We need a washing drone for a rental firm that hires out facade and roof cleaning gear. It's a quadcopter that carries a spray nozzle, fed through a hose from a pump on the ground, so crews can stay off ladders and lifts. The kit goes out with a different crew every week. It gets landed hard, soaked, and packed in a hurry. Plan on 100 a year.

Water comes up at 200 bar and 15 litres a minute. The drone has to lift 7.7 kg of filled hose and stay under 25 kg at take-off, because the flying rules change there. We want 18 minutes in the air per charge. The nozzle must work at least 350 mm ahead of the propellers, or their wash spoils the jet. Nozzles are held by the usual M18 x 1.5 nut, and the ground hose has an M22 x 1.5 male end. Everything lives outdoors in spray. Packed, with its spray gear still on, it has to fit a van bay 1.5 m long, 600 mm wide and 700 mm high. One person should set it up and pack it without tools, and a broken propeller should come off on site with a single key.

You'll have the sort of shop any small aircraft builder has: lathes, mills, sheet cutting and bending, welding, plastic printing, a composites bench and electronics assembly. Outside we can call on moulders, foundries, forges, extruders, rubber and spring makers, platers, heat treaters and the usual catalogue suppliers.

## Design

I start with the water. 15 l/min is 0.25 kg/s, and 200 bar drives it out at about 200 m/s, so the nozzle pushes back with 50 N. At 24.9 kg the aircraft weighs 244 N, so it leans 12 degrees into the jet and the rotors carry 249 N, or 62 N each. I want well over twice that for gusts, and set 147 N a rotor as full thrust.

Hover power decides the rotor size. Four 762 mm discs have 1.82 m² of area, and the ideal power is 244^1.5 / √(2 × 1.2 × 1.82), about 1.8 kW. With half of the supply lost in blades, motors and controllers I expect some 3.55 kW. Discs of 610 mm would draw a quarter more. Larger ones need longer arms, since at 854 mm between front and rear shafts these clear each other by only 92 mm.

**Reach ahead, hose behind**

The front discs end 808 mm ahead of the middle, so the nozzle must stand beyond 1,158 mm. I hang a lance under the belly, where the hose never crosses a disc. A fixed tube that just reaches there would measure about 1,415 mm from hose wheel to nozzle, which leaves 85 mm in the van bay and no reach to spare. So the lance is a 38 x 35 carbon tube that slides 187 mm in two clamps, with a steel extension that slides 200 mm inside it. Drawn out, the nozzle's tip is at 1,229 mm, 421 mm ahead of the discs. Each clamp shuts with a cam lever and opens fully, so the lance also lifts out.

The extension is stainless tube, 14 x 7. At its 12 mm ends the bore sees 20 × (36 + 12.25)/(36 − 12.25) = 41 MPa. The hose wraps over a wheel behind the lance, which takes the hanging weight off the fittings, and drops about 150 mm behind the middle. That is 7.7 × 150 = 1,160 kg mm aft. The battery, 138 mm forward, gives back 4.2 × 138 = 580, and the drawn-out lance roughly the rest.

**Arms that fold but have no play**

Arms that fold down would strike the ground: hinge to pod end is 588 mm, and the arms sit 411 and 464 mm up. They fold flat along the body instead, front arms back and rear arms forward, on two levels so that they pass each other. Nylon holders snap round the tubes.

A pin joint alone won't do. With 0.1 mm of play over a 25 mm joint, a rotor 500 mm out moves 2 mm. I separate the jobs. A link on an 8 mm pin only swings the arm. When it is open, a wedge with 7 degree flanks is drawn into a fork by an M48 x 2 collar, and the link's dowels float in slots so that the wedge alone bears. Full thrust puts 147 × 0.504 = 74 N m on the fork's floor. My estimate there is 360 MPa at one spot, still to be tested, so the stub is 7075, which yields near 500, and not 6061. Its fatigue life has yet to be worked out, and may ask for a thicker fork. The 40 x 37 carbon tube sees 67 N m on 1,680 mm³, or 40 MPa. A pawl bars the collar from unscrewing until a thumb draws it down.

One jacketed 11 mm cable per arm carries power and data. It bends round the link's back, of 28 mm radius, when the arm folds, and a coil inside the tube gives up the slack.

**Drives**

Each propeller sits directly on an outrunner of 100 rpm per volt, which at 44.4 V would idle at 4,440 rpm, so 4,100 at full thrust asks for a well-charged pack. I estimate at least 2 N m in hover. Torque grows with thrust, so full thrust needs at least 2 × 147/62 = 4.7 N m against 3 rated and 5 peak, and is still to be tested. Two sealed 6001 bearings carry the shaft. The controller is bonded into a milled aluminium pod with a finned foot, and the motor's base is its lid.

The blades fold on 14.92 mm posts. A 58 g blade with its mass centred 159 mm out pulls 0.058 × 0.159 × 429² = 1,700 N at full speed. The eye is therefore 26 mm across and 20 thick, and reamed to bear over a wide arc.

**Body, gear and how things are made**

One moulded hull would be 630 mm long and need slides for all four arm roots. I use two ribbed blocks in glass-filled nylon, joined by two 20 x 50 aluminium box beams that also carry the harness. The blocks' 3 mm walls lean for the mould, and the arm sockets are drilled afterwards in a jig, so that the moulding's shrinkage doesn't set the arms' angles. White ASA covers close them on foam. A 3 mm drain in each floor cell lets condensation out.

At 100 a year I keep moulds for the blocks, covers, blades, collars, lenses and rubber skid ends. Tees, sockets, holders, clamps and brackets are laser-sintered nylon: no tooling, and free to combine bores, ears and nut pockets. I turn the loaded ones in the build so that their layers follow the load. Legs, skids and cross tubes are plain 20 x 1.5 aluminium, sawn, drilled where a screw pins them, and held in slit tees and sockets by M3 screws. A crew will bend legs, and each one is then replaced as a straight tube. Pods, hubs and hinge metal are milled or turned. Stators, magnet rings, controllers, battery, radios, radar, camera, hose ends and nozzle are bought.

The blocks go onto the beams first, bonded. Tray, latch, holders and landing gear follow, then stubs and arms. Each cable is fed plug first through stub, wedge and tube to its controller, and the motor closes the pod. Boards, covers, propellers, lance and battery come last, in that order. For service, four M5 screws release a whole propeller.

**Check against the brief**

- Nozzle 350 mm ahead of the propellers: met, 421 mm.
- 200 bar and 15 l/min: met on stress, at most 47 MPa at 200 bar, in the coupling's O-ring seat, against the 205 at which 304 steel yields. The size 045 nozzle passes 15 l/min at about 214 bar, within the hose's 250. The built lance is to be pressure-tested.
- M18 x 1.5 and M22 x 1.5: met, with a male M18 on the lance and an M22 hand nut on the hose's tail.
- Van bay: met, about 1,290 x 530 x 605 mm against 1,500 x 600 x 700, with the lance and extension pushed in and the hose's tail tucked between the skids.
- Lifting 7.7 kg of hose: met on thrust, a planned 588 N against 263 N with the jet, even at the 26.3 kg below. Hover then takes at least 2.1 N m of the rated 3.
- Under 25 kg: missed for now. The budget is 17.2 kg plus hose, 24.9 kg. Adding up the pieces I get nearer 18.6 kg, which makes 26.3 kg. Until 1.4 kg comes out, the hose has to be shorter. That, and what the radio stop below adds, must come off the blocks, pods and landing gear, whose strength then needs testing.
- 18 minutes: missed with the full hose. The 16 Ah pack lasts 16/80 h, or 12 minutes, at 80 A. At 2,200 W, about what the aircraft draws without hose, 710 Wh lasts 19 minutes. A pack for 18 loaded minutes would weigh at least 2 kg more, which the mass limit forbids. With a fifth of the charge kept for landing, the 12 minutes shrink to 9.6. Would the rental firm accept that and a spare pack?
- No tools: met for arms, clamps, battery and extension. A cap screw on the extension would need a 5 mm key, so its M6 lock screw has a knurled 20 mm head outside the lance's nose. Fingers give it about 0.5 N m, which presses with 0.5/(0.2 × 0.006) = 420 N. With a friction of 0.1 on both sides of the tube that holds 84 N against the jet's 50 N, still to be tested. Missed for the camera's tilt, whose screws need a 2 mm key and must become hand screws. Whether one person can handle the 18.6 kg alone is to be tried.
- Propeller off with one key: met, 4 mm.
- Spray and hard landings: to be tested.

Some weak spots stay open. Loaded hover draws 80 A from the pack without a break, and its lasting current is still to be confirmed with its maker. A torn-off blade can injure. An eye 13 mm thick would see some 46 MPa in its bore at full speed, above the 35 to 40 that wet nylon bears for long. At 20 mm I estimate 46 × 13/20 = 30 MPa, if the pull spreads evenly over it. The blade must still pass an overspeed test while soaked, and full thrust is for short bursts only. The jet's 50 N is held by friction in the lance clamps; if they slip, a ring stops the lance after 187 mm, with the nozzle only 234 mm ahead. Their wet grip has to be worked out. The drives' common feed has no fuse, since a blown one would drop the aircraft. A short there is left to the pack's protection board, whose cut-off its maker must confirm. Pulling the battery plug is the only way to cut all power. Each arm's own feed has an 80 A fuse on the power board. Its controller takes 52 A at most, so only a short blows it, when that drive is lost anyway. That it can break the pack's short-circuit current is still to be confirmed with its maker. The propellers have no guards, and how far people must keep away is to be settled with the rental firm. So that nobody reaches between turning blades, a radio stop that bypasses the flight controller must switch off all four drives. This is missed for now. The arms' cables carry only power and CAN, so I have to work out whether a second receiver can hold the controllers off over CAN, or must open their feed.

The radio stop and the camera's hand screws, which the model below doesn't have yet, and the excess weight hold up its release, and so do the open sums and tests and the rental firm's answers on flight time and safe distance.

design.py (build123d, millimetres) builds the pieces and their assembly, and ends with product, the parts list, where each made piece names the folder of its shop programs. Its other words: bodies: what moves as one, the first standing still; joins: how the copies of a body hold; joints: a tree, each at 0 in the pose drawn; stops: copies that meet at the end of a range; couples: gears, screws, belts and cables; cables: drawn only; order: each copy with the way it comes from, and how far; show: about six seconds of the product at work; limbs: a latch, tab or flap that bends as part of its piece; carries: the load of its use; yearly: how many are made in a year; spec: the ratings, loads, sizes and flows of such a product; drives: what moves each axis; tools: tool points with their payload; balances: it walks, flies, swims or balances. Part 1 of 5:

FILE: design.py
"""ABZ washing quadcopter: folding airframe, four direct drives and a 200 bar lance. The nose points to -y."""

import functools
import math
from collections import namedtuple

from build123d import *


# ---- Arms: "along" runs outward from the root's face, "beside" toward the side that the arm folds to
ROOT_X, ROOT_Y = 178, 219
FRONT_ARM_Z, REAR_ARM_Z = 464, 411  # at two levels, so that folded arms pass each other
ARM_ANGLE, ARM_REACH = 24, 512
FRONT_DROOP, FRONT_ROLL = 1, 2  # the roll of a front hinge lifts the lamp over the rear arm; the pod is not rolled with it
FOLD = 90 + ARM_ANGLE
ARM_D, ARM_BORE = 40, 37
ROOT_OUTLINE = [(0, -27), (0, 27), (-30, 42.5), (-100, 45), (-100, -27)]
ROOT_HALF, ROOT_TOP, ROOT_DRAFT, ROOT_SCREWS = 29, 27.5, 2.5, [(-37, -22.5), (-46, 37)]
ROOT_BAY = [(-4, -21.5), (-4, 22.5), (-31, 36.5), (-95, 39), (-95, -19.5)]  # the skirt grows thicker toward the body
GUSSETS, GUSSET_T, GUSSET_DROP = [((-10, -24.4), (-64, -24.4)), ((-31, 39.9), (-84, 41.8))], 4.2, {-1: 17, 1: 9}  # along the foot of each skirt; deeper in front
ROOT_TUBE_D, ROOT_WEB, ROOT_JAW = 44, 3, 13
SOCKET_CORE = [(0, -18.4), (7, -17), (13, -13.2), (17.8, -8.6), (20.5, -4)]  # half section of the coring that is later bored to the socket
PIN_ALONG, PIN_BESIDE, PIN_D, PIN_L, PIN_SEAT, PIN_THREAD, PIN_HEAD_D, PIN_HEAD_H = -30, 28, 8, 35, -18.5, 6, 13, 5.5  # hinge pin
LINK_BOSS_D, KNUCKLE_H, LINK_BORE, LINK_BORE_LEAD, BUSH_L, BUSH_RIM_D, BUSH_WALL = 17, 16, 10, 0.8, 7.5, 15, 1  # the link's knuckle runs on two flanged bushes, which bear the unlocked arm
ROOT_SLOT_W = KNUCKLE_H + 2 * BUSH_WALL + 0.6
FOLDED_X = round(ROOT_X + PIN_ALONG * math.cos(math.radians(ARM_ANGLE)) + PIN_BESIDE * (1 + math.sin(math.radians(ARM_ANGLE))))
LOCK_D, LOCK_PITCH, LOCK_L = 48, 2, 20  # M48 x 2
WEDGE_TIP, WEDGE_T, WEDGE_ANGLE, WEDGE_ROUND, FORK_FLOOR, FORK_END = 19, 17.5, 7, 5.6, 7.5, 44  # the insert's wedge in the stub's fork; it stops a cable's width short of the floor
SOCKET_D, SOCKET_DEPTH, SHANK_D, SHANK_L, SHANK_BORE, SHANK_BORE_TO, STUB_BORE = 38, 80, 37.9, 76, 28, -35, 18
STUB_SCREWS, STUB_SCREW_HOLES, STUB_SCREW_SEAT = (-38.5, -49.5), (5.1, 5.5), -24  # the close hole clocks the stub
STUB_SLOT_W, STUB_SLOT_END, STUB_SLOT_FLOOR = 14, -56, -1  # the cable swings out of the stub with the arm
FLANGE_FROM, FLANGE_D, FLANGE_T, SPIGOT_D, SPIGOT_L, INSERT_SKIRT, SKIRT_FROM = 49, 45.2, 5, 36.85, 60, 32, 61
PASSAGE_BESIDE, PASSAGE_W, PASSAGE_H, PASSAGE_FLARE, ARM_CABLE_D, BOOT_L = -3, 20, 13, 1.5, 11, 12  # the arm's cable passes with its plug on
LINK_T, LINK_W, LINK_BESIDE, LINK_EYE, LINK_DOWELS, LINK_FLOAT, DOWEL_D, DOWEL_L = 6.35, 11, 16, 21, (25, 43), 0.6, 4, 16
DRUM_AT, DRUM_R, DRUM_END, DRUM_TIP_R, LINK_EDGE = (-26, 31), 28, 200, 3.5, 1.5  # the link's back, round which the folded cable bends at three diameters
INSERT_SLOT_W, INSERT_SLOT_END, LINK_SLOT_FLOOR = 6.5, 53, LINK_BESIDE - LINK_W / 2 - 0.3
TUBE_FROM = FLANGE_FROM + FLANGE_T
COLLAR_FROM, COLLAR_RIBS_TO, COLLAR_STEP, COLLAR_TO = 4, 44, 62, 70
COLLAR_D, COLLAR_GROOVES, COLLAR_GROOVE_W, COLLAR_GROOVE_R, COLLAR_SLIDE = 56, 28, 2.4, 26.4, 52
PAWL_W, PAWL_T, PAWL_FOOT_T, PAWL_TOOTH, PAWL_TIP = 12, 2.2, 7.5, (5.5, 9.5), 16  # under the root
HOLDER_W, HOLDER_BORE, HOLDER_T, HOLDER_BARB, HOLDER_FOOT_T, HOLDER_SCREW_Y = 16, 40.6, 7, 4, 6, 18
HOLDER_POCKET, HOLDER_POCKET_DEPTH, HOLDER_POCKET_BEARINGS = (3, 5.5), 2.5, range(80, 281, 20)
FRONT_HOLDER_Y, FRONT_HOLDER_SCREW_Z, REAR_HOLDER_Y, REAR_HOLDER_SCREW_Z = -112, 452, 108, 441
ANTENNA_X, ANTENNA_Z, ANTENNA_H = 150, 503, 54

# ---- Drive: z from the arm's axis, x outward from the motor's axis
POD_D, POD_BORE, POD_TOP, POD_BOTTOM, POD_FLOOR = 92, 86, -0.5, -23, -20.5
POD_FOOT_D, POD_STEP, POD_FOOT_BLEND, POD_FINS_X, POD_FIN_GAP, POD_FIN_H = 82, -18, 8, range(-18, 19, 6), 3.2, 1.2  # the foot under the controller is finned
POD_WELL_D, POD_LEDGE = 76, -15.5
NECK_END, TUBE_END, NECK_HALF, NECK_WAIST, NECK_KEEL, NECK_LUG, NECK_BLEND, NECK_CORNER = -98, -58, 30, 26, 24, -9, 14, 2.5
POD_CAP_END, POD_CAP_D, POD_CAP_LUG, POD_CAP_BLEND, POD_CAP_WELL_D, POD_CHAMFER = -47.5, 45, 5.5, 7.5, 7.5, 1
POD_CAP_JOINT, KEEL_SCREW_X = POD_TOP + 1, -78  # the joint stays open, so that the four screws at 1.2 N m set the grip; a screw through the keel clocks the pod
POD_CAP_SCREWS = [(x, y) for x in (-92, -82) for y in (-25.5, 25.5)]
CHANNEL_D, CHANNEL_Z, CHANNEL_BUSH_L, POD_BOSS_D, POD_BLEND, POD_DRAIN_X = 18.5, -10.7, 8, 19, 5, 35.5
MOTOR_SCREW_PCD, MOTOR_SCREW_SEAT, MOTOR_SCREW_WELL_D = 76, -17, 8
MOTOR_SCREWS = [(x * MOTOR_SCREW_PCD / 8**0.5, y * MOTOR_SCREW_PCD / 8**0.5) for x in (-1, 1) for y in (-1, 1)]
LAMP_X, LENS_W, LENS_L, LENS_H, LENS_WALL, LENS_SEAT, LENS_PLAY, LAMP_WIRE_D = -47, 20, 54, 12, 1.5, -22, 1.2, 3
REGISTER_FLOOR, BASE_BOTTOM, BASE_TOP, TOWER_D, TOWER_TOP = -3.3, -3, 3, 36, 36
PHASE_HOLE, PHASE_HOLE_D, PHASE_WIRE_D, GROMMET_BORE = (-19, 19), 11, 3.5, 8
BEARING_BORE, BEARING_D, BEARING_W, BALLS_D, BEARING_Z = 12, 28, 8, 4.76, (5, 26)  # 6001-2RS
JOURNAL_D, BEARING_SEAT_D, SLIDING_SEAT_D = BEARING_BORE + 0.01, BEARING_D - 0.02, BEARING_D + 0.02  # m5, N7 above and G7 below
PRELOAD_D, PRELOAD_BORE, PRELOAD_T, PRELOAD_H = 27.6, 23, 0.3, 1.4  # spring washer at its working height, 3.42 when free
STATOR_D, STATOR_Z, STATOR_H, STATOR_SLOTS, MAGNETS, AIR_GAP = 81, 13, 20, 36, 42, 0.4
BELL_D, BELL_BORE, BELL_BOTTOM, BELL_ROOF, BELL_RIM, BELL_TOP, BELL_PAD_D = 90, 87.4, 4, 39.5, 42, 46, 42
BELL_SEAM, BELL_VENT_D, BELL_VENT_Z, VENT_BEARINGS = 34, 2.5, 37.6, range(15, 360, 30)
SHAFT_SEAT_D, SHAFT_HEAD_D, SHAFT_HEAD_T, SHAFT_END = 16, 20, 2.5, 1
CONTROLLER_D, CONTROLLER_H, CONTROLLER_X, CONTROLLER_FLAT = 58, 12, 4, -12  # its flat side leaves room for the plug and two fingers
ARM_PLUG_NOSE, ARM_PLUG_ENTRY, ARM_PLUG_W, ARM_PLUG_H, ARM_PLUG_L = (16, 8.4, 2.5), 9, 17, 12, 14  # in line with the channel, which it passes
HUB_T, HUB_ARM_W, HUB_BLEND, PILOT_DEPTH = 4, 26, 8, 2.8
HUB_SCREWS = [(x, y) for x in (-11, 11) for y in (-11, 11)]  # M5: the propeller comes off with a 4 mm key
PIVOT_R, PIVOT_D, POST_R, POST_D, HUB_WINDOW = 38, 14.92, 21, 7, 6
EYE_D, EYE_FACE_D, EYE_BORE, EYE_T, EYE_RELIEF, EYE_LAND, BLADE_WASHER_T = 26, 24, 15, 20, 1.6, 0.2, 1  # the eye bears its blade's pull of 1.7 kN at full speed, wet
WASHER_BORE, WAVE_D, WAVE_T, WAVE_H = 15.2, 22, 0.25, 0.8  # spring washer at its working height, 1.3 when free
BLADE_Z = BELL_TOP + HUB_T + BLADE_WASHER_T + EYE_T / 2
POST_TOP = BLADE_Z + EYE_T / 2 + BLADE_WASHER_T + WAVE_H
BLADE_LAG, BLADE_LEAD = 109, 113  # a blade swings until it meets the hub's inner post
PLATE_T, PLATE_BOSS_D, PLATE_BOSS_T, PLATE_WAIST = 4, 19, 5.5, 16
PROPELLER_D, BLADE_EDGE, BLADE_CAMBER = 762, 0.9, 0.06
BLADE_CONE = 3  # a blade leaves its eye at the slope where lift and spin balance, so that its neck is pulled and hardly bent; it arches over to a level tip
# Blade stations: from the pivot, leading edge, trailing edge, pitch angle, thickness
BLADE = [(2, 12.2, -12.2, 0, 5.8), (10, 12.2, -13.2, 0.5, 5.8), (19, 12.2, -15.4, 6, 5.7), (29, 12.7, -19, 13, 5.4), (40, 14, -24, 20, 4.8), (65, 18, -34, 22, 4.5), (100, 19, -34, 18, 4.4), (150, 17.5, -30, 13.5, 4),
         (210, 14, -25, 10.5, 3.4), (270, 10, -20, 8.5, 2.7), (320, 6, -16, 7, 2.1), (PROPELLER_D / 2 - PIVOT_R, -1, -14, 6.5, 1.6)]
ROTOR_BEARINGS = (41, 141, 129, 38)

# ---- Body: half outlines (x, y), mirrored about the centre plane
WALL, COVER_WALL, RIB, SPAR, POST_TOP_D, DRAFT, FINE_DRAFT = 3, 2.4, 1.5, 2.4, 8, 1, 0.6
CORNER_TURN, CORNER_L, CURVED_CORNER_L = 40, 8, 24  # inside corners that turn and run further than this are rounded with half the wall
COVE_SINK, COVE_HEEL, CURVED_COVE = 0.02, 0.3, 0.8  # a fillet's toes and heel reach into the walls; on a post or tube it has a smaller radius
SEAL_GAP, SEAL_T, SEAL_W, SEAT_T, COVER_HOLE_D = 1, 1.5, 3, 3, 4
FRONT_SEAL_GAP, FRONT_SEAL_T = 2, 3  # a full millimetre of squeeze, of which the cover's bow between its screws takes little
BELLY_Z, CHINE_Z, NOSE_Z, RIM_Z, SIDE_X, FRONT_BACK = 375, 426, 392, 486, 128, -87
NOSE_RIM = [(0, -305), (54, -290), (63, -266), (63, -220)]
NOSE_KEEL = [(0, -285), (45, -272.5), (54, -248.5), (54, -220)]
TUB_RIM = [NOSE_RIM[2], (121, -226), (SIDE_X, -205), (SIDE_X, FRONT_BACK)]
TUB_CHINE = [(62.5, -264.5), (120, -225), (126.5, -204.5), (126.5, FRONT_BACK - 0.7)]
TUB_KEEL = [(60, -231), (118, -191), (125, -170), (125, FRONT_BACK - 1.3)]
PANEL_TOP, PANEL_DEPTH, CHEEK_PANEL, NOSE_PANEL_HALF, NOSE_PANEL_FOOT = 473, 2, (68, 113), 48, 449  # sunk panels under the rim
COVER_Z, BROW_Z, CREST_Z = RIM_Z + FRONT_SEAL_GAP, 517, 521
DECK_Z = COVER_Z + SEAT_T
CREST_FOOT, CREST_TOP = [(0, -303), (54, -288), (60, -272), (60, -227)], [(0, -277), (54, -262), (57, -254), (57, -231)]
BROW_FOOT, BROW_TOP = [(58, -266), (116, -226)], [(58, -260), (101.5, -230)]
HORN_FOOT = [(80, -236), (98, -236), (117, -223), (125, -202), (125, -91), (80, -91)]
HORN_TOP = [(88, -232), (98, -232), (103, -226), (109, -208), (109, -112), (88, -112)]
SCOOP_HALF, SCOOP_BACK, SCOOP_FLOOR = 27, -268, 499
FRONT_COVER_SCREWS, WELL_SCREW = [(44, -282.5), (87.5, -97)], (32, -191)  # the last holds the cover down along the battery's well
REAR_FRONT, SEAM_Z, SEAM_KNEE, SEAM_SLOPE = 82, 452, 150, 0.33
REAR_RIM = [(131, REAR_FRONT), (139, SEAM_KNEE), (90, 310), (0, 324)]
REAR_BELT, REAR_BELT_Z = [(92, 297), (0, 310)], 440
REAR_KEEL = [(126, REAR_FRONT + 1.5), (126, 184), (99, 271), (0, 283)]
GATE_LAND = (8, 2, 2)
TAIL_LIP = [(88.5, 308.5), (0, 322.5)], 6  # a steep band along the cover's tail
CANOPY = [(104, 135, 527), (76, 164, 567), (0, 177, 585)]  # crease, shoulder, peak
REAR_COVER_SCREWS, REAR_POST_WALLS = [(46, 93.5), (96, 222), (51, 305.5)], [(0, -1), (8, -1), (0, 1)]
TAIL_BOSS = [(0, 316, 468), (30, 307, 447), (30, 291, 404), (10, 317, 445), (10, 300, 404), (0, 321, 450), (32, 281, 404), (32, 296, 448), (0, 306, 470)]
TAIL_CHANNEL = [(0, 280, 460), (0, 330, 463), (7, 280, 448), (9, 330, 448), (6, 280, 402), (8, 330, 402)]
TAIL_POCKET = [(x, y, z) for z, *row in ((408, (11.5, 296), (23, 290)), (443, (11, 310.4), (24, 305.5)), (475, (10.5, 311), (24.5, 306.2))) for x, tip in row for y in (280, tip)]
TUNNEL_HALF, TUNNEL_Z = 55, 400
LOUVRES_X, LOUVRE_W, LOUVRE_Z, LOUVRE_DEPTH = (67, 76, 85), 4.5, (388, 432), 3
BEAM_X, BEAM_W, BEAM_H, BEAM_WALL, BEAM_L, BEAM_PLAY = 110, 20, 50, 1.5, 310, 0.2
BEAM_Z, BEAM_STOP = BELLY_Z + WALL + BEAM_H / 2, BEAM_L / 2 + 1.3
BOLT_Y, NUT_BAR_W, SLEEVE_D, SLEEVE_HEAD_D, SLEEVE_HEAD_T = 20, 15, 8, 13, 1  # frame screws in their sleeves, each side of a leg
BULKHEAD_Y, DRAIN_D = 150, 3
DRAINS = [(36, -255, NOSE_Z), *[(*at, BELLY_Z) for at in ((0, -222), (60, -222), (0, -200), (100, -172), (86, -138), (76, 130), (100, 190), (76, 236))]]  # one in the floor of each cell between the ribs
LEAD_HOLE_D, LEAD_SEAL_L, COAX_HOLE_D, MODULE_HOLE_D = 9, 4, 5, 6.5  # each passes its lead's plug
TAIL_HOLE, TAIL_HOLE_D = (51, 309, 486), 3  # floor of a small blind hole in each sunk panel
WHIP_AT, WHIP_DROP, WHIP_L, WHIP_SWING = (88, 252), 42, 115, 7

# ---- Battery, boards and sensors
BATTERY_Y, BATTERY_W, BATTERY_D, BATTERY_Z, BATTERY_TOP, BATTERY_PLAY = -138, 152, 90, 345, 560, 1
WELL_HALF, WELL_FRONT, WELL_BACK = BATTERY_W / 2 + BATTERY_PLAY, BATTERY_Y - BATTERY_D / 2 - BATTERY_PLAY, BATTERY_Y + BATTERY_D / 2 + BATTERY_PLAY
HANDLE_HALF, HANDLE_TOP, LEAD_R, LEAD_D, LEAD_BEARING, LEAD_Z = 51, 602, 57, 19, 141, 538
TRAY_T, TRAY_POSTS = 5, [(x, BATTERY_Y + y) for x in (-82.5, 82.5) for y in (-28, 28)]
TRAY_WINDOW_W, TRAY_WINDOW_PITCH, TRAY_WINDOW_Z = 20, 15, (350, 366)
MOUTH_FLARE, KEY_X, KEY_W, KEY_H, KEY_L = 2, 62, 3, 5, 45  # lead-ins, and two ribs that let the pack in one way round only
LATCH_Y, LATCH_W, LATCH_T, LATCH_SCREWS, LATCH_ROOT, LATCH_HOOK = -83, 48, 4.2, [(-14, 440), (14, 440)], 450, 512
LATCH_BITE, LATCH_RAKE, LATCH_PLAY = 3.5, 15, 0.8  # the hook is undercut, so that a pull on the battery draws it in
PLUG_Y, PLUG_W, PLUG_D, PLUG_Z, POLE_X, POLE_D = -212, 32, 18, 502, 7, 8
SHROUD_T, SHROUD_DEPTH, PLUG_KEY, POLE_L, PLUG_SKIRT = 1.6, 18, 4, 15, 4
PLUG_FLANGE, PLUG_SEAL_T, PLUG_SEAL_GAP = 5, 3, 2
PLUG_EAR_X, PLUG_EAR_D, PLUG_EAR_T = 25, 9, 3  # two screws through its ears and the board take the plug's push and pull into the block
BOARD_Y, BOARD_Z, BOARD_L, BOARD_W, BOARD_T, BOARD_CORNER = -227, 460, 150, 60, 2.4, 12
BOARD_HOLES, BOARD_OUTLETS = [(x, y) for x in (-47, 47) for y in (-15, 15)], (18, -5)
FUSE_X, FUSE_SIZE = 62, (12, 10, 6)  # one behind each drive's outlet
BOARD_SOCKETS = {"Flight controller": (-37, 25), **{name: (37, 25 - 10.5 * k) for k, name in enumerate(("Radar", "Radio", "Remote ID module", "Strobe"))}}
SHELF_Y, SHELF_Z, SHELF_W, SHELF_L, SHELF_T = 185, 452, 156, 162, 1.52  # avionics tray
SHELF_HOLES = [(x, y) for x in (-68, 68) for y in (-71, 71)]
# Avionics on the tray: centre, then width, length and height
AVIONICS = {"Flight controller": ((0, -20), (44, 94, 17)), "Radio": ((0, 56), (70, 44, 18)), "RTK receiver": ((52, -15), (36, 60, 14)), "Telemetry link": ((-52, -15), (30, 57, 13))}
ID_AT, STROBE_AT = (58, -210, 532), (98, -196, BROW_Z)
HOOD_Y, HOOD_SCREWS, HOOD_SEAT_T = -300, [(-9, 429), (9, 429)], 5
HOOD_JOINT = [(41, HOOD_Y, 443), (38, HOOD_Y, 421)]
HOOD_ROOT, HOOD_PEAK = [(44, -276, 447), (41, -276, 419)], [(28, -346, 436), (26, -346, 428), (31, -334, 421)]
CAMERA_Y, CAMERA_Z, CAMERA_W, CAMERA_D, CAMERA_H, CHEEK_T = -320, 393, 51, 32, 38, 3
CHEEK_R, TILT_R, TILT_FROM, CAMERA_TILT = 13, 8, 45, 90  # a second screw runs in an arc round the pivot
RADAR_AT, RADAR_TILT, RADAR_W, RADAR_H, RADAR_D = (0, -316, 313), 9, 80, 72, 20
RADAR_SLOT, RADAR_SLOT_W = [(-276, 356), (-268, 372)], 8  # its middle and one end
RADAR_EARS, RADAR_FOOT_Y, RADAR_FOOT_SCREW_X = [(x, z) for x in (-45, 45) for z in (-23, 23)], -260, 14

# ---- Landing gear
TUBE_D, TUBE_WALL, GRIP_D, FITTING_D, SLIT = 20, 1.5, 20.05, 26.5, 1.2
TRACK, SKID_Z, SKID_L, LEG_Y, LEG_LEAN, LEG_FROM, LEG_TO = 480, 15, 650, 121, 21, 13, 372
CROSS_Z, CROSS_L, TEE_HALF, TEE_BRANCH, CROSS_BRANCH, SOCKET_L, SOCKET_FLANGE_T = 135, 354, 22, 54, 47, 64, 7
BALL_D, BALL_BACK, SKID_CAP_D, SKID_CAP_GRIP, SKID_CAP_BORE = 30, 7, 23, 30, 19.2
EAR_OUT, EAR_D, EAR_GRIP, NUT_POCKET, TEE_GRIP = 17, 9, 15, 2, 25

# ---- Lance: z forward from the middle of the aircraft, y up
LANCE_Z, LANCE_D, LANCE_BORE, LANCE_BACK, LANCE_FRONT = 180, 38, 35, -190, 835
CLAMP_W, CLAMP_D, CLAMP_GAP, SADDLE_HALF = 30, 52, 0.8, 18  # the lugs meet before a cam that is set too tight can crack the cap
CLAMP_PIN_X, CLAMP_PIN_HOLE, CLAMP_PIN_GRIP, KNUCKLE_D, KNUCKLE_W, CAP_OPEN, CAP_STOP_T = 33, 5.3, 18, 14, 10, 165, 2
CLAMP_LUG, LUG_W, SWING_Z, SWING_OPEN = 10, 22, -12, 85
LINER_W, LINER_T, LINER_ARC, LINER_SQUEEZE = 20, 3, 60, 0.7
SWING_EYE_D, SWING_EYE_W, SWING_L, SWING_THREAD_L = 12, 6, 35, 16  # DIN 444, M5
CAM_D, CAM_THROW, CAM_OVER, CAM_SEAT, CAM_HOLLOW_D, BARREL_D = 20, 3, 10, 0.8, 28, 10  # the open cam lifts 3.5: the liner follows it by 1.5, and its hollow is 0.8 deep
CAM_Z = CLAMP_LUG - CAM_SEAT + CAM_D / 2 + CAM_THROW
LEVER_W, LEVER_R, LEVER_T, LEVER_ROOT, LEVER_TIP, LEVER_SLOT_W, LEVER_SLOT_WAY, LEVER_OPEN = 12, 33, 5, 35, 130, 5.6, -40, 110
RING_D, RING_W = 54, 24
LANCE_TRAVEL = 2 * LEG_Y - CLAMP_W - RING_W - 1
HOSE_D, BRACKET_D, BRACKET_END = 12, 46, -196
WHEEL_AT, WHEEL_SKEW, WHEEL_R, WHEEL_RIM_R, WHEEL_W, WHEEL_T = (-10, 50, -202), 10, 50, 54, 32, 4  # WHEEL_R runs to the middle of the hose
WHEEL_FROM, WHEEL_TO, WHEEL_SPOKES, STRAP_AT = 45, 310, (50, 120, 190, 260, 335), 70  # degrees round the wheel, from below
STRAP_W, STRAP_T = 4.8, 1.3
INLET_X, INLET_Y, INLET_D, INLET_L, INLET_THREAD, INLET_THREAD_L = -30, 300, 34, 120, 22, 14  # M22 x 1.5, on the hose's tail
HEAD = [(792, 50, 12), (830, 52, 12), (987, 21, 8)]  # place, across the flats, corner radius
HEAD_ROOM = [(838, 44, 10), (965, 19, 7)]
BUSH_FROM, BUSH_FLANGE_T, BUSH_TO, BUSH_NOSE_D, LOCK_SCREW_AT = 805, 3, 872, 28, 858
HAND_SCREW_L, KNOB_D, KNOB_H, KNOB_FLUTES = 25, 20, 12, 12  # M6; long enough for its head to stand outside the lance's head
PIPE_D, PIPE_BORE, PIPE_STROKE, WET_PITCH, PILOT_D, PILOT_L, PIPE_ENTRY = 14, 7, 200, 1.5, 12, 4, 15  # M14 x 1.5 ends
NOZZLE_THREAD, COUPLING_D, COUPLING_BODY, COUPLING_L, WATER_BORE, SEAL_SEAT_D, SEAL_SEAT_T = 18, 20, 18, 30, 6, 10.2, 1.15  # M18 x 1.5 nozzle thread
COUPLING_FLATS, COUPLING_FLAT_L = 18, 8
PIPE_L = HEAD[-1][0] + PIPE_STROKE - BUSH_FROM + 2 * PIPE_ENTRY
NOZZLE_AT = HEAD[-1][0] + PIPE_STROKE + COUPLING_L
NUT_D, NUT_THREAD_L, NOZZLE_FLANGE_T, NUT_LIP_T, NOZZLE_D = 22, 10, 3, 3, 10
GUARD_D, GUARD_FROM, GUARD_TO, GUARD_FLUTES = 31, -28, 14, 10

# ---- Fasteners
CLEARANCE = {3: 3.4, 4: 4.5, 5: 5.5, 6: 6.6}
INSERT_L = {3: 6, 4: 6, 6: 8}
CAP_HEADS = {3: (5.5, 2.5), 4: (7, 3), 5: (8.5, 4), 6: (10, 5)}  # head and key
NUTS = {3: (5.5, 2.4, 4), 5: (8, 4.7, 6.2)}  # across flats, height of the hexagon and over all
SUNK_HEAD = 11.2  # ISO 10642, M5

ON_END = (Align.CENTER, Align.CENTER, Align.MIN)
X, Y, Z = Vector(1, 0, 0), Vector(0, 1, 0), Vector(0, 0, 1)
FLIP = Rot(180, 0, 0)
SIDES = (1, -1)


# ======== Features that many pieces share

def aim(at, way, out=None):
    """A place whose z points along way and, if given, whose x along out."""
    return Location(Plane(origin=at, x_dir=out, z_dir=way))


def spot(place, *point):
    return (place * Pos(*point)).position


def heading(place, way):
    return spot(place, *way) - place.position


def raised(seats, by):
    return [seat * Pos(0, 0, by) for seat in seats]


def polar(radius, degrees):
    return radius * math.cos(math.radians(degrees)), radius * math.sin(math.radians(degrees))


def both(points):
    """Points and their twins across the centre plane, in order round an outline."""
    return [*points, *[(-p[0], *p[1:]) for p in points[::-1] if p[0]]]


def level(outline, z):
    return [(x, y, z) for x, y in outline]


def block(xs, ys, zs, mode=Mode.ADD):
    with Locations((min(xs), min(ys), min(zs))):
        Box(*[max(v) - min(v) for v in (xs, ys, zs)], align=Align.MIN, mode=mode)


def rod(at, way, d, length, mode=Mode.ADD):
    with Locations(aim(at, way)):
        Cylinder(d / 2, length, align=ON_END, mode=mode)


def bore(at, way, d, length):
    rod(at, way, d, length, Mode.SUBTRACT)


def lead_in(at, way, d):
    """Chamfers the mouth of a bore that runs in along way."""
    cone(at, way, d + 1.2, 1, -35, Mode.SUBTRACT)


def rise(degrees):
    return math.tan(math.radians(degrees))


def cone(at, way, d, length, draft=DRAFT, mode=Mode.ADD):
    """A rod that grows by its draft."""
    with Locations(aim(at, way)):
        Cone(d / 2, d / 2 + length * rise(draft), length, align=ON_END, mode=mode)


def drafted(xs, ys, z0, z1, draft=DRAFT, mode=Mode.ADD):
    """A block with this plan at z0, which grows by its draft toward z1."""
    sizes = ((z0, 0), (z1, abs(z1 - z0) * rise(draft)))
    add(faceted([(x, y, z) for z, by in sizes for x in (min(xs) - by, max(xs) + by) for y in (min(ys) - by, max(ys) + by)]), mode=mode)


def hexagon(at, way, flats, length, mode=Mode.ADD):
    with BuildPart() as prism:
        with BuildSketch():
            RegularPolygon(flats / 2, 6, major_radius=False)
        extrude(amount=length)
    add(aim(at, way, X if abs(Vector(way).Z) == 1 else Z) * prism.part, mode=mode)


def insert_holes(places, size, depth=None):
    """Holes for heat-set inserts, each sunk from its place along -z."""
    with Locations(*places):
        bore((0, 0, 0), -Z, size + 1, depth or INSERT_L[size] + 1.5)


def outline(points, inset=0, plane=Plane.XY):
    """A closed polygon as a sketch, drawn in by inset."""
    turn = sum(a[0] * b[1] - a[1] * b[0] for a, b in zip(points, [*points[1:], points[0]]))
    with BuildSketch(plane) as flat:
        Polygon(*(points if turn > 0 else points[::-1]), align=None)
        if inset:
            offset(amount=-inset, kind=Kind.INTERSECTION)
    return flat.sketch


def prism(points, z0, z1, inset=0, mode=Mode.ADD):
    extrude(outline(points, inset, Plane.XY.offset(z0)), amount=z1 - z0, dir=Z, mode=mode)


def turned(outside, inside=None):
    """Revolves a profile of (diameter, z), both given from the same end."""
    inside = inside or [(0, outside[0][1]), (0, outside[-1][1])]
    revolve(outline([(d / 2, z) for d, z in [*outside, *inside[::-1]]], plane=Plane.XZ), Axis.Z)


def faceted(corners, wall=0, open_way=0):
    """The convex body through these corners; with wall, the room inside it, which runs out through the top (1) or bottom (-1)."""
    with BuildPart() as body:
        ConvexPolyhedron(corners, align=None)
    if not wall:
        return body.part
    with BuildPart() as room:
        block(*[(min(v) - 10, max(v) + 10) for v in zip(*corners)])
        for face in body.faces():
            if face.normal_at().Z * open_way < 1e-6:
                split(bisect_by=Plane(face).offset(-wall), keep=Keep.BOTTOM)
    return room.part


@functools.cache
def flat_wall(wall):
    """A point on a wall and its normal, if it is flat."""
    return wall.is_planar and (wall.center(), wall.normal_at())


def rolling_ball(walls, centre, radius):
    """Centre of the ball that lies in the corner between two walls, beside a point, and the walls' normals under it."""
    for _ in range(1 if all(map(flat_wall, walls)) else 5):
        (p, a), (q, b) = [flat_wall(wall) or (wall.location_at(centre).position, wall.normal_at(centre)) for wall in walls]
        u, v = radius - COVE_SINK - (centre - p).dot(a), radius - COVE_SINK - (centre - q).dot(b)
        centre += (a * (u - v * a.dot(b)) + b * (v - u * a.dot(b))) / (1 - a.dot(b) ** 2)
    return centre, (a, b)


def cove_section(walls, at, radius):
    centre, (a, b) = rolling_ball(walls, at, radius)
    arc = [centre - way.normalized() * radius for way in (a * 30 + b, a + b, a + b * 30)]
    heel = rolling_ball(walls, at, -COVE_HEEL)[0].project_to_plane(Plane(centre, z_dir=a.cross(b)))
    return Wire([Edge.make_three_point_arc(*arc), Edge.make_line(arc[2], heel), Edge.make_line(heel, arc[0])])


def cove(corner, walls, radius, ends):
    """The fillet along an inside corner, trimmed by the planes at its ends."""
    if corner.is_closed:
        return Solid.revolve(Face(cove_section(walls, corner @ 0.5, radius)), 360, Axis(corner.arc_center, corner.normal()))
    start, end = corner @ 0 - corner % 0 * 2 * radius, corner @ 1 + corner % 1 * 2 * radius
    if all(map(flat_wall, walls)):
        strip = Solid.extrude(Face(cove_section(walls, start, radius)), end - start)
    else:
        strip = Solid.make_loft([cove_section(walls, at, radius) for at in (start, *[corner @ (k / 6) for k in range(7)], end)])
    for plane in ends:
        strip = strip.split(plane, Keep.BOTTOM)
    return strip


def takes_fillet(corner, walls, radius):
    """A sharp inside corner between walls that are wide enough: long and fairly straight, or the foot of a boss."""
    shortest = CORNER_L if all(map(flat_wall, walls)) else CURVED_CORNER_L
    winds = corner.geom_type != GeomType.CIRCLE if corner.is_closed else (corner @ 1 - corner @ 0).length < 0.7 * corner.length
    if corner.length < shortest or winds or min(wall.area for wall in walls) < CORNER_L ** 2:
        return False
    a, b = [wall.normal_at(corner @ 0.5) for wall in walls]
    balls = (rolling_ball(walls, corner @ at, 1.1 * radius) for at in (0.25, 0.5, 0.75))
    return CORNER_TURN < a.get_angle(b) < 180 - CORNER_TURN and all(wall.is_inside(centre - n * (1.1 * radius - COVE_SINK), 1e-3) for centre, normals in balls for wall, n in zip(walls, normals))


def round_inside_corners(moulding, radius):
    """Fillets the corners between walls, floors, ribs and posts. Two straight fillets meet in a mitre; others end in the next wall, or flush with an edge."""
    beside, meeting, fillets = {}, {}, []
    for face in moulding.faces():
        for rim in [*face.edges(), *face.vertices()]:
            beside.setdefault(rim, []).append(face)
    corners = [edge for edge in moulding.edges() if len(beside[edge]) == 2 and takes_fillet(edge, beside[edge], radius)]
    straight = [edge for edge in corners if all(map(flat_wall, beside[edge]))]
    for edge in straight:
        for vertex in edge.vertices():
            meeting.setdefault(vertex, []).append(edge)
    for edge in corners:
        ends = []
        for vertex in edge.vertices():
            end = Vector(vertex)
            out = edge % 1 if (end - edge @ 1).length < (end - edge @ 0).length else -(edge % 0)
            others = [other for other in meeting[vertex] if other != edge and set(beside[other]) & set(beside[edge])] if edge in straight else []
            if len(others) == 1:
                on, (here, there) = (others[0] @ 0.5 - end).normalized(), [rolling_ball(beside[corner], end, radius)[0] for corner in (edge, *others)]
                ends.append(Plane(here + out * (there - here).cross(on).dot(out.cross(on)) / out.cross(on).length ** 2, z_dir=out + on))
            else:
                ways = [(face.normal_at(end), 0 if flat_wall(face) else radius / 3) for face in beside[vertex] if face not in beside[edge]]
                ways += [(out, 0)] * all(abs(way.dot(out)) < 0.3 for way, _ in ways)  # square, where no wall crosses it
                ends += [Plane(end - way * short, z_dir=way) if way.dot(out) > 0 else Plane(end - way * radius / 3, z_dir=-way) for way, short in ways]
        fillets.append(cove(edge, beside[edge], radius if edge in straight else CURVED_COVE * radius, ends))
    add(fillets)


def tube(d, inside, length):
    with BuildPart() as piece:
        with BuildSketch():
            Circle(d / 2)
            Circle(inside / 2, mode=Mode.SUBTRACT)
        extrude(amount=length)
    return piece.part


def ears(places):
    """Lugs for the M3 screw and nut that draw a slit shut; x points away from the tube."""
    with Locations(*places):
        rod((0, 0, EAR_GRIP / 2), -Z, EAR_D, EAR_GRIP + NUT_POCKET)
        block((-9, 0), (-EAR_D / 2, EAR_D / 2), (-EAR_GRIP / 2 - NUT_POCKET, EAR_GRIP / 2))


def ear_holes(places, grip=EAR_GRIP):
    with Locations(*places):
        bore((0, 0, grip), -Z, CLEARANCE[3], 2 * grip)
        bore((0, 0, grip / 2), Z, 6.2, 12)
        hexagon((0, 0, -grip / 2), -Z, NUTS[3][0] + 0.2, 12, Mode.SUBTRACT)


# ======== Where things stand

Arm = namedtuple("Arm", "name x y side root axial hinge pod hub blades")


def lay_arm(name, x, y, bearing):
    """side is 1 where the arm folds anticlockwise; those rotors turn clockwise."""
    side, azimuth = -x * y, 90 - x * (90 - y * ARM_ANGLE)
    height, droop, roll = (FRONT_ARM_Z, FRONT_DROOP, FRONT_ROLL) if y < 0 else (REAR_ARM_Z, 0, 0)
    root = Pos(x * ROOT_X, y * ROOT_Y, height) * Rot(0, x * droop, 0) * Rot(0, 0, azimuth) * Rot(x * roll, 0, 0)
    pod = root * Pos(ARM_REACH, 0, 0) * Rot(-x * roll, 0, 0)
    hub = pod * Rot(0, 0, bearing - azimuth)
    blades = [hub * Rot(0, 0, turn) * Pos(PIVOT_R, 0, BLADE_Z) for turn in (0, 180)]
    return Arm(name, x, y, side, root, root * aim((0, 0, 0), X, side * Y), root * Pos(PIN_ALONG, side * PIN_BESIDE, 0), pod, hub, blades)


def folded_z(arm, y):
    """Height of a folded arm's axis where it passes y."""
    folded = arm.hinge * Rot(0, 0, arm.side * FOLD) * Pos(0, -arm.side * PIN_BESIDE, 0)
    return round(spot(folded, abs(y - folded.position.Y), 0, 0).Z, 1)


def leg_x(z):
    return TRACK / 2 - (z - SKID_Z) * math.tan(math.radians(LEG_LEAN))


def in_nose(x, z):
    """A place on one of the nose's two front facets, z pointing out."""
    sweep, lean = (NOSE_RIM[1][1] - NOSE_RIM[0][1]) / NOSE_RIM[1][0], (NOSE_KEEL[0][1] - NOSE_RIM[0][1]) / (RIM_Z - NOSE_Z)
    return aim((x, NOSE_RIM[0][1] + abs(x) * sweep + (RIM_Z - z) * lean, z), (math.copysign(sweep, x), -1, -lean))


def seam_z(y):
    """The rear cover's seam is level, then rises to the tail."""
    return SEAM_Z + max(y - SEAM_KNEE, 0) * SEAM_SLOPE


CORNERS = [(1, -1), (-1, -1), (1, 1), (-1, 1)]
ARMS = [lay_arm(name, *corner, bearing) for name, corner, bearing in zip(("front left", "front right", "rear left", "rear right"), CORNERS, ROTOR_BEARINGS)]
HANDED = {1: Location(), -1: Rot(0, 0, 180)}
LEAN = Rot(0, -LEG_LEAN, 0)
LANCE = aim((0, 0, LANCE_Z), -Y, X)
RADAR = Pos(RADAR_AT) * Rot(-RADAR_TILT, 0, 0)
CAMERA = Pos(0, CAMERA_Y, CAMERA_Z)
CLAMPS = [Pos(0, y * LEG_Y, LANCE_Z) * HANDED[-1] for y in (-1, 1)]
FRONT_RIM = both([*NOSE_RIM[:2], *TUB_RIM, (WELL_HALF, FRONT_BACK), (WELL_HALF, WELL_FRONT)])
HOLDER_PADS = {-1: (SIDE_X + 3, FRONT_HOLDER_Y, FRONT_HOLDER_SCREW_Z), 1: (REAR_RIM[1][0], REAR_HOLDER_Y, REAR_HOLDER_SCREW_Z)}
FRAME_BOLTS = [(x * BEAM_X, y * LEG_Y + dy) for x, y in CORNERS for dy in (-BOLT_Y, BOLT_Y)]
BEAM_HOLES = [((0, y, -BEAM_H / 2), Z, CLEARANCE[5], BEAM_WALL + 3) for x, y in FRAME_BOLTS if x > 0]

SOCKET_EARS = [LEAN * aim((EAR_OUT, 0, -SOCKET_L + rise), Y, X) for rise in (7, 21)]
TEE_EARS = [aim((0, y * EAR_OUT, TEE_BRANCH - 6), X, y * Y) for y in SIDES]
CROSS_EARS = [aim((6 - CROSS_BRANCH, 0, z * EAR_OUT), Y, z * Z) for z in SIDES]
SADDLE_EARS = [aim((x * SADDLE_HALF / 2, 0, CROSS_Z - LANCE_Z - EAR_OUT - 1), Y, -Z) for x in SIDES]
RING_EARS = [aim((0, RING_D / 2 + 1, RING_W / 2), X, Y)]
BRACKET_FRONT = -LEG_Y - CLAMP_W / 2
BRACKET_EARS = [aim((0, -BRACKET_D / 2 - 3.5, BRACKET_FRONT - back), X, -Y) for back in (10, 42)]
WHEEL = Pos(WHEEL_AT) * Rot(0, -WHEEL_SKEW, 0) * aim((0, 0, 0), X, -Y)  # x points down, y to the rear; skewed, so that the hose hangs beside the tube
# A screw through each tee pins the tube that runs on through it
SKID_PIN, LEG_PIN = aim((0, 0, 0), X, Z), aim((0, 0, 0), Y, Z)
SKID_HOLES = [((-TUBE_D / 2, 0, SKID_L / 2 + y * LEG_Y), X, CLEARANCE[3], TUBE_D + 3) for y in SIDES]
LEG_HOLES = [((0, -TUBE_D / 2, (CROSS_Z - SKID_Z) / math.cos(math.radians(LEG_LEAN)) - LEG_FROM), Y, CLEARANCE[3], TUBE_D + 3)]

# Mouths of the threaded inserts, z pointing out
ROOT_SEATS = [spot(arm.root, along, arm.side * beside, ROOT_TOP) for arm in ARMS for along, beside in ROOT_SCREWS]
NOSE_SEATS, HORN_SEATS, WELL_SEATS = [[Pos(*at, COVER_Z) for at in both([screw])] for screw in (*FRONT_COVER_SCREWS, WELL_SCREW)]
WING_SEATS = [Pos(at.X, at.Y, COVER_Z) for at in ROOT_SEATS[:4]]
FRONT_COVER_SEATS = NOSE_SEATS + HORN_SEATS + WELL_SEATS + WING_SEATS
ROOT_PLATE_SEATS = [Pos(at) for at in ROOT_SEATS[4:]]
REAR_COVER_SEATS = [Pos(x, y, seam_z(y) + SEAL_GAP + 2 * (y > SEAM_KNEE)) for x, y in both(REAR_COVER_SCREWS)]
BOARD_SEATS = [Pos(x, BOARD_Y + y, BOARD_Z) for x, y in BOARD_HOLES]
PLUG_SEATS = [Pos(x * PLUG_EAR_X, PLUG_Y, BOARD_Z) for x in SIDES]
SHELF_SEATS = [Pos(x, SHELF_Y + y, SHELF_Z) for x, y in SHELF_HOLES]
LATCH_SEATS = [aim((x, LATCH_Y, z), Y) for x, z in LATCH_SCREWS]
HOOD_SEATS = [in_nose(x, z) for x, z in HOOD_SCREWS]
CAMERA_SEATS = [aim((x * CAMERA_W / 2, *at), x * X) for x in SIDES for at in ((0, 0), polar(TILT_R, TILT_FROM))]
RADAR_SEATS = [RADAR * aim((x, RADAR_D / 2, z), -Y) for x, z in RADAR_EARS]
RADAR_FOOT_SEATS = [aim((x * RADAR_FOOT_SCREW_X, RADAR_FOOT_Y, NOSE_Z), -Z) for x in SIDES]
TRAY_SEATS = [aim((x, y, BELLY_Z), -Z) for x, y in TRAY_POSTS]
HOLDER_SEATS = [aim((x * HOLDER_PADS[y][0], HOLDER_PADS[y][1] + dy, HOLDER_PADS[y][2]), x * X) for x, y in CORNERS for dy in (-HOLDER_SCREW_Y, HOLDER_SCREW_Y)]
PIN_SEATS = [arm.hinge * Pos(0, 0, PIN_SEAT - INSERT_L[PIN_THREAD]) * FLIP for arm in ARMS]
WHIP_SEATS = [aim((x * WHIP_AT[0], WHIP_AT[1], BELLY_Z), -Z, X) * Rot(0, 0, 90 + x * 90 + WHIP_SWING) for x in SIDES]

ANTENNA_SEATS = [Pos(x * ANTENNA_X, FRONT_HOLDER_Y, ANTENNA_Z) for x in SIDES]
# Where the leads of the camera, the radar and the two satellite antennas enter the front block
LEAD_SEATS = [aim(in_nose(0, CAMERA_Z + 14).position, -Y), aim((0, RADAR_FOOT_Y, NOSE_Z), -Z), *[aim((x * SIDE_X, FRONT_HOLDER_Y, FRONT_HOLDER_SCREW_Z + 14), x * X) for x in SIDES]]


# ======== Body

def root_plan(arm, ahead=0):
    """Top of the corner that carries an arm; ahead lengthens it past its face."""
    return [(along + ahead * (along == 0), arm.side * beside) for along, beside in ROOT_OUTLINE]


def rim_slab(rim, top):
    """What lies within a rim, growing downward: the core leaves upward beside it."""
    with BuildPart() as slab:
        extrude(outline(rim, plane=Plane.XY.offset(top)), amount=top - BELLY_Z, dir=-Z, taper=-FINE_DRAFT)
    return slab.part


def root_bay(arm, way, height=40):
    """The coring of a root from above (1) or below (-1)"""
    with BuildPart() as bay:
        plan = [(along, arm.side * (beside + math.copysign(0.8 + 0.8 * way, beside))) for along, beside in ROOT_BAY]
        extrude(outline(plan, plane=Plane.XY.offset(way * ROOT_WEB / 2)), amount=height, dir=way * Z, taper=-ROOT_DRAFT)
        add(faceted([(PIN_ALONG + side * half, arm.side * beside, way * z) for half, z in ((2, 0), (0.6, 31)) for beside in (0, 50) for side in SIDES]), mode=Mode.SUBTRACT)
    return bay.part


def root_window(way, height=30):
    """Cores the socket: an arch stays above its mouth, and another under its inner end"""
    ends, (widest, foot) = (PIN_ALONG - RIB, -90) if way > 0 else (-4, PIN_ALONG + RIB), SOCKET_CORE[-1]
    section = [*SOCKET_CORE, (widest + (height - foot) * rise(ROOT_DRAFT), height)]
    return faceted([(along + out * z * rise(ROOT_DRAFT), side * half, way * z) for along, out in zip(ends, SIDES) for half, z in section for side in SIDES])


def arm_root(arm, top, skin, slab):
    """A tube in a skirt, cored round a cross rib, the hinge's boss and the link's slot."""
    with BuildPart() as root:
        extrude(outline(root_plan(arm, 3), plane=Plane.XY.offset(top)), amount=top + ROOT_HALF, dir=-Z, taper=ROOT_DRAFT)
        split(bisect_by=Plane.YZ, keep=Keep.BOTTOM)
        for way, body in ((1, slab), (-1, skin)):
            eye = Vector(PIN_ALONG, arm.side * PIN_BESIDE, PIN_SEAT + (PIN_L if way > 0 else -INSERT_L[PIN_THREAD]))
            with BuildPart(mode=Mode.SUBTRACT):
                add(root_bay(arm, way))
                rod((0, 0, 0), -X, ROOT_TUBE_D, 110, Mode.SUBTRACT)
                block((-110, 0), (0, -arm.side * 30), (-8, 7), Mode.SUBTRACT)
                if way > 0:  # behind the jaw, the tube's wall is cored down to the web and ends in no feather edge
                    block((-110, PIN_ALONG - WALL), (arm.side * (SOCKET_D / 2), arm.side * (ROOT_TUBE_D / 2 + 1)), (ROOT_WEB / 2, ROOT_JAW))
                add(faceted([(along, arm.side * beside, z * high) for along, high in ((0, ROOT_JAW), (-43.5, ROOT_JAW), (-45, 1)) for beside in (0, 50) for z in SIDES]), mode=Mode.SUBTRACT)
                cone(eye, -way * Z, PIN_HEAD_D + 1.4 if way > 0 else 2 * PIN_THREAD, 20, DRAFT, Mode.SUBTRACT)
                cone(eye, way * Z, PIN_HEAD_D + 1, 12, ROOT_DRAFT)
                cone(eye, -way * Z, PIN_THREAD + 0.5, abs(eye.Z) - ROOT_SLOT_W / 2 - RIB, -DRAFT)  # cored for the drill
                for along in STUB_SCREWS:
                    cone((along, 0, STUB_SCREW_SEAT), Z, 10, 4, 10, Mode.SUBTRACT)
                add(root_window(way))
                with Locations(arm.root.inverse()):
                    for along, beside in ROOT_SCREWS if way > 0 else []:
                        cone(spot(arm.root, along, arm.side * beside, top + 1), -Z, POST_TOP_D - 0.6, top + 11, FINE_DRAFT, Mode.SUBTRACT)
                    add(body, mode=Mode.SUBTRACT)
    return arm.root * root.part


def gussets(arm):
    """Each skirt of a root grows deeper and thicker toward the body, where the arm's bending is greatest."""
    fins = []
    for ends in GUSSETS:
        out = heading(arm.root, Y) * math.copysign(1, arm.side * ends[0][1])
        feet = [(spot(arm.root, along, arm.side * beside, -ROOT_HALF), thick, drop) for (along, beside), thick, drop in zip(ends, (GUSSET_T - 1, GUSSET_T), (0, GUSSET_DROP[arm.y]))]
        fins.append(faceted([foot + Z * z + out * (face * (thick / 2 + z * rise(FINE_DRAFT)) - thick / 2) for foot, thick, drop in feet for z in (-drop, ROOT_HALF - 1) for face in SIDES]))
    return [fin - arm.root * root_window(-1, 60) for fin in fins]


def link_slot(arm):
    """The root's clevis for the knuckle and the cable, and behind it a notch for the link's back; they open toward the root's face, where their slide leaves."""
    back, inner, tail = PIN_ALONG - LINK_EYE / 2 - 0.5, SOCKET_D / 2 - 4, STUB_SLOT_END
    clevis = [(along, beside, ROOT_SLOT_W / 2 + (along - PIN_ALONG) * rise(1.5 * DRAFT)) for along in (0, back) for beside in (inner, 52)]
    notch = [(along, beside, LINK_T / 2 + 0.6 + (along - tail) * rise(1.5 * DRAFT)) for along, beside in ((tail, inner), (tail, 26), (back + 1, 34), (back + 1, inner))]
    clevis, notch = [faceted([(along, arm.side * beside, z * half) for along, beside, half in corners for z in SIDES]) for corners in (clevis, notch)]
    return arm.root * Part([*clevis.fuse(notch).solids()])


def above_root(arm):
    """Where the rear block's parting steps down to the top of a root."""
    with BuildPart() as column:
        drafted((-100, 30), (-arm.side * 32, arm.side * 48), ROOT_TOP, 120, 3)
    return arm.root * column.part


def beam_windows(y):
    """The beams' ways through the end wall and the bulkhead of the front (-1) or rear (1) block"""
    with BuildPart() as windows:
        for x in SIDES:
            block([x * BEAM_X + side * (BEAM_W / 2 + BEAM_PLAY) for side in SIDES], (y * 60, y * (BEAM_L / 2 - 1)), (BELLY_Z + WALL, BEAM_Z + BEAM_H / 2 + 2 * BEAM_PLAY))
    return windows.part


def beam_stops(y):
    """A low rib across the floor behind each beam's end"""
    for x in SIDES:
        drafted((x * (BEAM_X - BEAM_W / 2), x * (BEAM_X + BEAM_W / 2)), (y * BEAM_STOP - RIB / 2, y * BEAM_STOP + RIB / 2), BELLY_Z + 9, BELLY_Z + 1, FINE_DRAFT)


def rib(xs, ys, top):
    """Left standing in a block's room; a single x or y is its middle."""
    xs, ys = [v if isinstance(v, tuple) else (v - RIB / 2, v + RIB / 2) for v in (xs, ys)]
    drafted(xs, ys, top, BELLY_Z, FINE_DRAFT, Mode.SUBTRACT)


def bulkhead(*crest):
    """Left standing on both sides of a block's room: it carries a skirt of the arm's root on across the body"""
    for x in SIDES:
        for ends in zip(crest, crest[1:]):
            add(faceted([(x * u, v + side * (SPAR / 2 + (top - z) * rise(FINE_DRAFT)), z) for u, v, top in ends for z in (top, BELLY_Z) for side in SIDES]), mode=Mode.SUBTRACT)


def post(seat, wall=None):
    """Left standing in a block's room under an insert; with wall, it runs that way into the side."""
    at = seat.position
    cone(at, -Z, POST_TOP_D, at.Z - BELLY_Z, FINE_DRAFT, Mode.SUBTRACT)
    if wall:
        with Locations(Pos(at.X, at.Y, 0) * Rot(0, 0, math.degrees(math.atan2(wall[1], wall[0] * math.copysign(1, at.X))))):
            drafted((0, 25), (-RIB * 0.7, RIB * 0.7), at.Z, BELLY_Z, FINE_DRAFT, Mode.SUBTRACT)


def core_posts(seats, depth, through=True):
    """The pins that hollow posts from above and, where they reach the floor, from below up to a thin web"""
    for at in [seat.position for seat in seats]:
        cone(at, -Z, 3.9, depth, -FINE_DRAFT)
        if through:
            cone(at - Z * (depth + RIB), -Z, 4.8, at.Z - BELLY_Z, FINE_DRAFT)


def wall_bosses(seats, d, depth):
    """Stand out of a side wall; a slide forms them."""
    for seat in seats:
        cone(seat.position, heading(seat, -Z), d, depth)


def bosses(seats, d, depth, mode=Mode.ADD):
    with Locations(*seats):
        rod((0, 0, 0), -Z, d, depth, mode)


def floor_bosses(seats, d, height):
    for seat in seats:
        cone(seat.position + Z * height, -Z, d, height, DRAFT, Mode.SUBTRACT)


def drilled(moulding, holes):
    with BuildPart() as piece:
        add(moulding)
        with BuildPart(mode=Mode.SUBTRACT):
            for hole in holes:
                rod(*hole)
    return piece.part


def seat_holes(seats, d, depth, above=1):
    return [(spot(seat, 0, 0, above), heading(seat, -Z), d, depth + above) for seat in seats]


def frame_holes(y):
    """Drilled in each block: the stubs' sockets, hinge pins, stub screws, beam screws, drains and the holders' inserts."""
    arms = [arm for arm in ARMS if arm.y == y]
    return [*seat_holes([arm.axial for arm in arms], SOCKET_D, SOCKET_DEPTH),
            *[hole for d, depth in ((PIN_THREAD + 1, PIN_L + INSERT_L[PIN_THREAD] + 3), (PIN_D, PIN_L)) for hole in seat_holes([arm.hinge * Pos(0, 0, PIN_SEAT + PIN_L) for arm in arms], d, depth)],
            *[hole for along, d in zip(STUB_SCREWS, STUB_SCREW_HOLES) for hole in seat_holes([arm.root * Pos(along, 0, STUB_SCREW_SEAT) * FLIP for arm in arms], d, 10)],
            *[((*at, BELLY_Z), Z, SLEEVE_D + 0.1, WALL + 3) for at in FRAME_BOLTS if at[1] * y > 0],
            *[(at, Z, DRAIN_D, WALL + 2) for at in both(DRAINS) if at[1] * y > 0],
            *seat_holes([seat for seat in HOLDER_SEATS if seat.position.Y * y > 0], 5, 14)]


NOSE = both(level(NOSE_RIM, RIM_Z) + level(NOSE_KEEL, NOSE_Z))
FRONT_HOLES = [*frame_holes(-1), *seat_holes(HOOD_SEATS, 4, WALL + 2), *seat_holes(LEAD_SEATS, LEAD_HOLE_D, WALL + 3, 2)]
REAR_HOLES = [*frame_holes(1), *seat_holes(WHIP_SEATS, COAX_HOLE_D, INSERT_L[6] + 5)]


def cheek_panels(behind, grow=0):
    """What stands in front of a sunk copy of the tub; the panels run out under the chine."""
    with BuildPart() as panels:
        for x in SIDES:
            drafted((x * (CHEEK_PANEL[0] - grow), x * (CHEEK_PANEL[1] + grow)), (NOSE_RIM[0][1], PLUG_Y), PANEL_TOP + grow, CHINE_Z - 10)
        add(Pos(0, PANEL_DEPTH, -6) * behind, mode=Mode.SUBTRACT)
    return panels.part


def nose_panel(x, grow=0):
    """Deepest under the rim; it fades out above the camera's hood."""
    rows = ((PANEL_TOP + grow, NOSE_PANEL_HALF + grow, PANEL_DEPTH), (NOSE_PANEL_FOOT, NOSE_PANEL_HALF + grow + 0.5, 0))
    return faceted([in_nose(x * out, z).position + Y * sunk for z, half, depth in rows for out in (0, half) for sunk in (depth, -2)])


@functools.cache
def front_moulding():
    tub = both(level(TUB_RIM, RIM_Z) + level(TUB_CHINE, CHINE_Z) + level(TUB_KEEL, BELLY_Z))
    skin, (nose_y, well_y), (horn_x, horn_y) = faceted(tub), sorted({BOARD_Y + y for _, y in BOARD_HOLES}), FRONT_COVER_SCREWS[1]
    with BuildPart() as body:
        add([skin, faceted(NOSE), *[arm_root(arm, ROOT_TOP, skin, rim_slab(both(TUB_RIM), RIM_Z + 30)) for arm in ARMS[:2]], *gussets(ARMS[0]), *gussets(ARMS[1])])
        split(bisect_by=Plane.XY.offset(RIM_Z), keep=Keep.BOTTOM)
        wall_bosses(HOLDER_SEATS[:4], 9, 5)
        wall_bosses(LATCH_SEATS, 7.5, 6)
        with BuildPart(mode=Mode.SUBTRACT):  # the room inside, less the battery's well, ribs and posts
            add([faceted(tub, WALL, 1), faceted(NOSE, WALL, 1)])
            add([cheek_panels(faceted(tub, WALL, 1), 2), *[Pos(0, WALL, 0) * nose_panel(x, 2) for x in SIDES]], mode=Mode.SUBTRACT)  # backing of the sunk panels
            drafted((-WELL_HALF - WALL, WELL_HALF + WALL), (WELL_FRONT - WALL, 0), RIM_Z, BELLY_Z, FINE_DRAFT, Mode.SUBTRACT)
            for x in {x for x, _ in BOARD_HOLES}:
                rib(x, (NOSE_RIM[0][1], WELL_FRONT), CHINE_Z + 14)
            rib((BOARD_HOLES[0][0], BOARD_HOLES[-1][0]), nose_y, CHINE_Z + 10)
            bulkhead((0, well_y, BOARD_Z - 4), (88, well_y, BOARD_Z - 4), (124, -220.5, RIM_Z - 1))
            bulkhead((WELL_HALF, -BULKHEAD_Y, RIM_Z - 0.5), (SIDE_X, -BULKHEAD_Y, RIM_Z - 0.5))
            for seat in BOARD_SEATS + PLUG_SEATS:
                post(seat)
            for seat in NOSE_SEATS:
                post(seat * Pos(0, 0, -FRONT_SEAL_GAP), (0.3, -1))
            for seat in WELL_SEATS:
                post(seat * Pos(0, 0, -FRONT_SEAL_GAP))
                drafted([seat.position.X + x * (POST_TOP_D / 2 - 0.1) for x in SIDES], (WELL_SCREW[1], WELL_FRONT), RIM_Z, BELLY_Z, FINE_DRAFT, Mode.SUBTRACT)
            for x in SIDES:
                drafted((x * WELL_HALF, x * (horn_x + 6.5)), (horn_y - 6.5, 0), RIM_Z, BELLY_Z, DRAFT, Mode.SUBTRACT)
            floor_bosses(TRAY_SEATS + RADAR_FOOT_SEATS, 10, 10)
        drafted((-WELL_HALF, WELL_HALF), (WELL_FRONT, WELL_BACK), RIM_Z, BELLY_Z, FINE_DRAFT, Mode.SUBTRACT)
        for x in SIDES:  # grooves in the back hollow the two corner posts
            drafted((x * (WELL_HALF + 4.5), x * (horn_x + 4)), (horn_y - 4, 0), COVER_Z - INSERT_L[3], BELLY_Z, DRAFT, Mode.SUBTRACT)
        add([link_slot(arm) for arm in ARMS[:2]], mode=Mode.SUBTRACT)
        round_inside_corners(body.part, WALL / 2)
        add([cheek_panels(skin), *map(nose_panel, SIDES), beam_windows(-1)], mode=Mode.SUBTRACT)
        with BuildPart():
            beam_stops(-1)
            for x in SIDES:
                add(faceted([(x * KEY_X + side * half, WELL_FRONT + y, z) for z, half, high in ((RIM_Z, KEY_W / 2, KEY_H), (RIM_Z - KEY_L, KEY_W / 3, 1)) for y in (-1.5, high) for side in SIDES]))
            bosses(FRONT_COVER_SEATS, POST_TOP_D - 1.2, FRONT_SEAL_GAP)
        with BuildPart(mode=Mode.SUBTRACT):
            core_posts(BOARD_SEATS + PLUG_SEATS, 34)
            core_posts(WELL_SEATS, 40)
            core_posts(NOSE_SEATS, 40, False)
            core_posts(WING_SEATS[0::2], 28, False)
            core_posts(WING_SEATS[1::2], 23, False)
        insert_holes(HOLDER_SEATS[:4], 4, 4)
        insert_holes(FRONT_COVER_SEATS + BOARD_SEATS + PLUG_SEATS + LATCH_SEATS, 3)
        insert_holes(TRAY_SEATS + RADAR_FOOT_SEATS, 4)
    return body.part


def make_front_block():
    return drilled(front_moulding(), FRONT_HOLES)


def cover_screw_wells(seats, skin):
    """A pillar under the skin at each screw, with the well that the screw is sunk in."""
    with BuildPart() as pillars:
        for seat in seats:
            cone(seat.position, Z, 10.5, 80)
        add(skin, mode=Mode.INTERSECT)
    add(pillars.part)
    for seat in seats:
        cone(seat.position + Z * SEAT_T, Z, 7, 90, DRAFT, Mode.SUBTRACT)


def screw_holes(seats):
    return seat_holes(raised(seats, SEAT_T), COVER_HOLE_D, SEAT_T, 0)
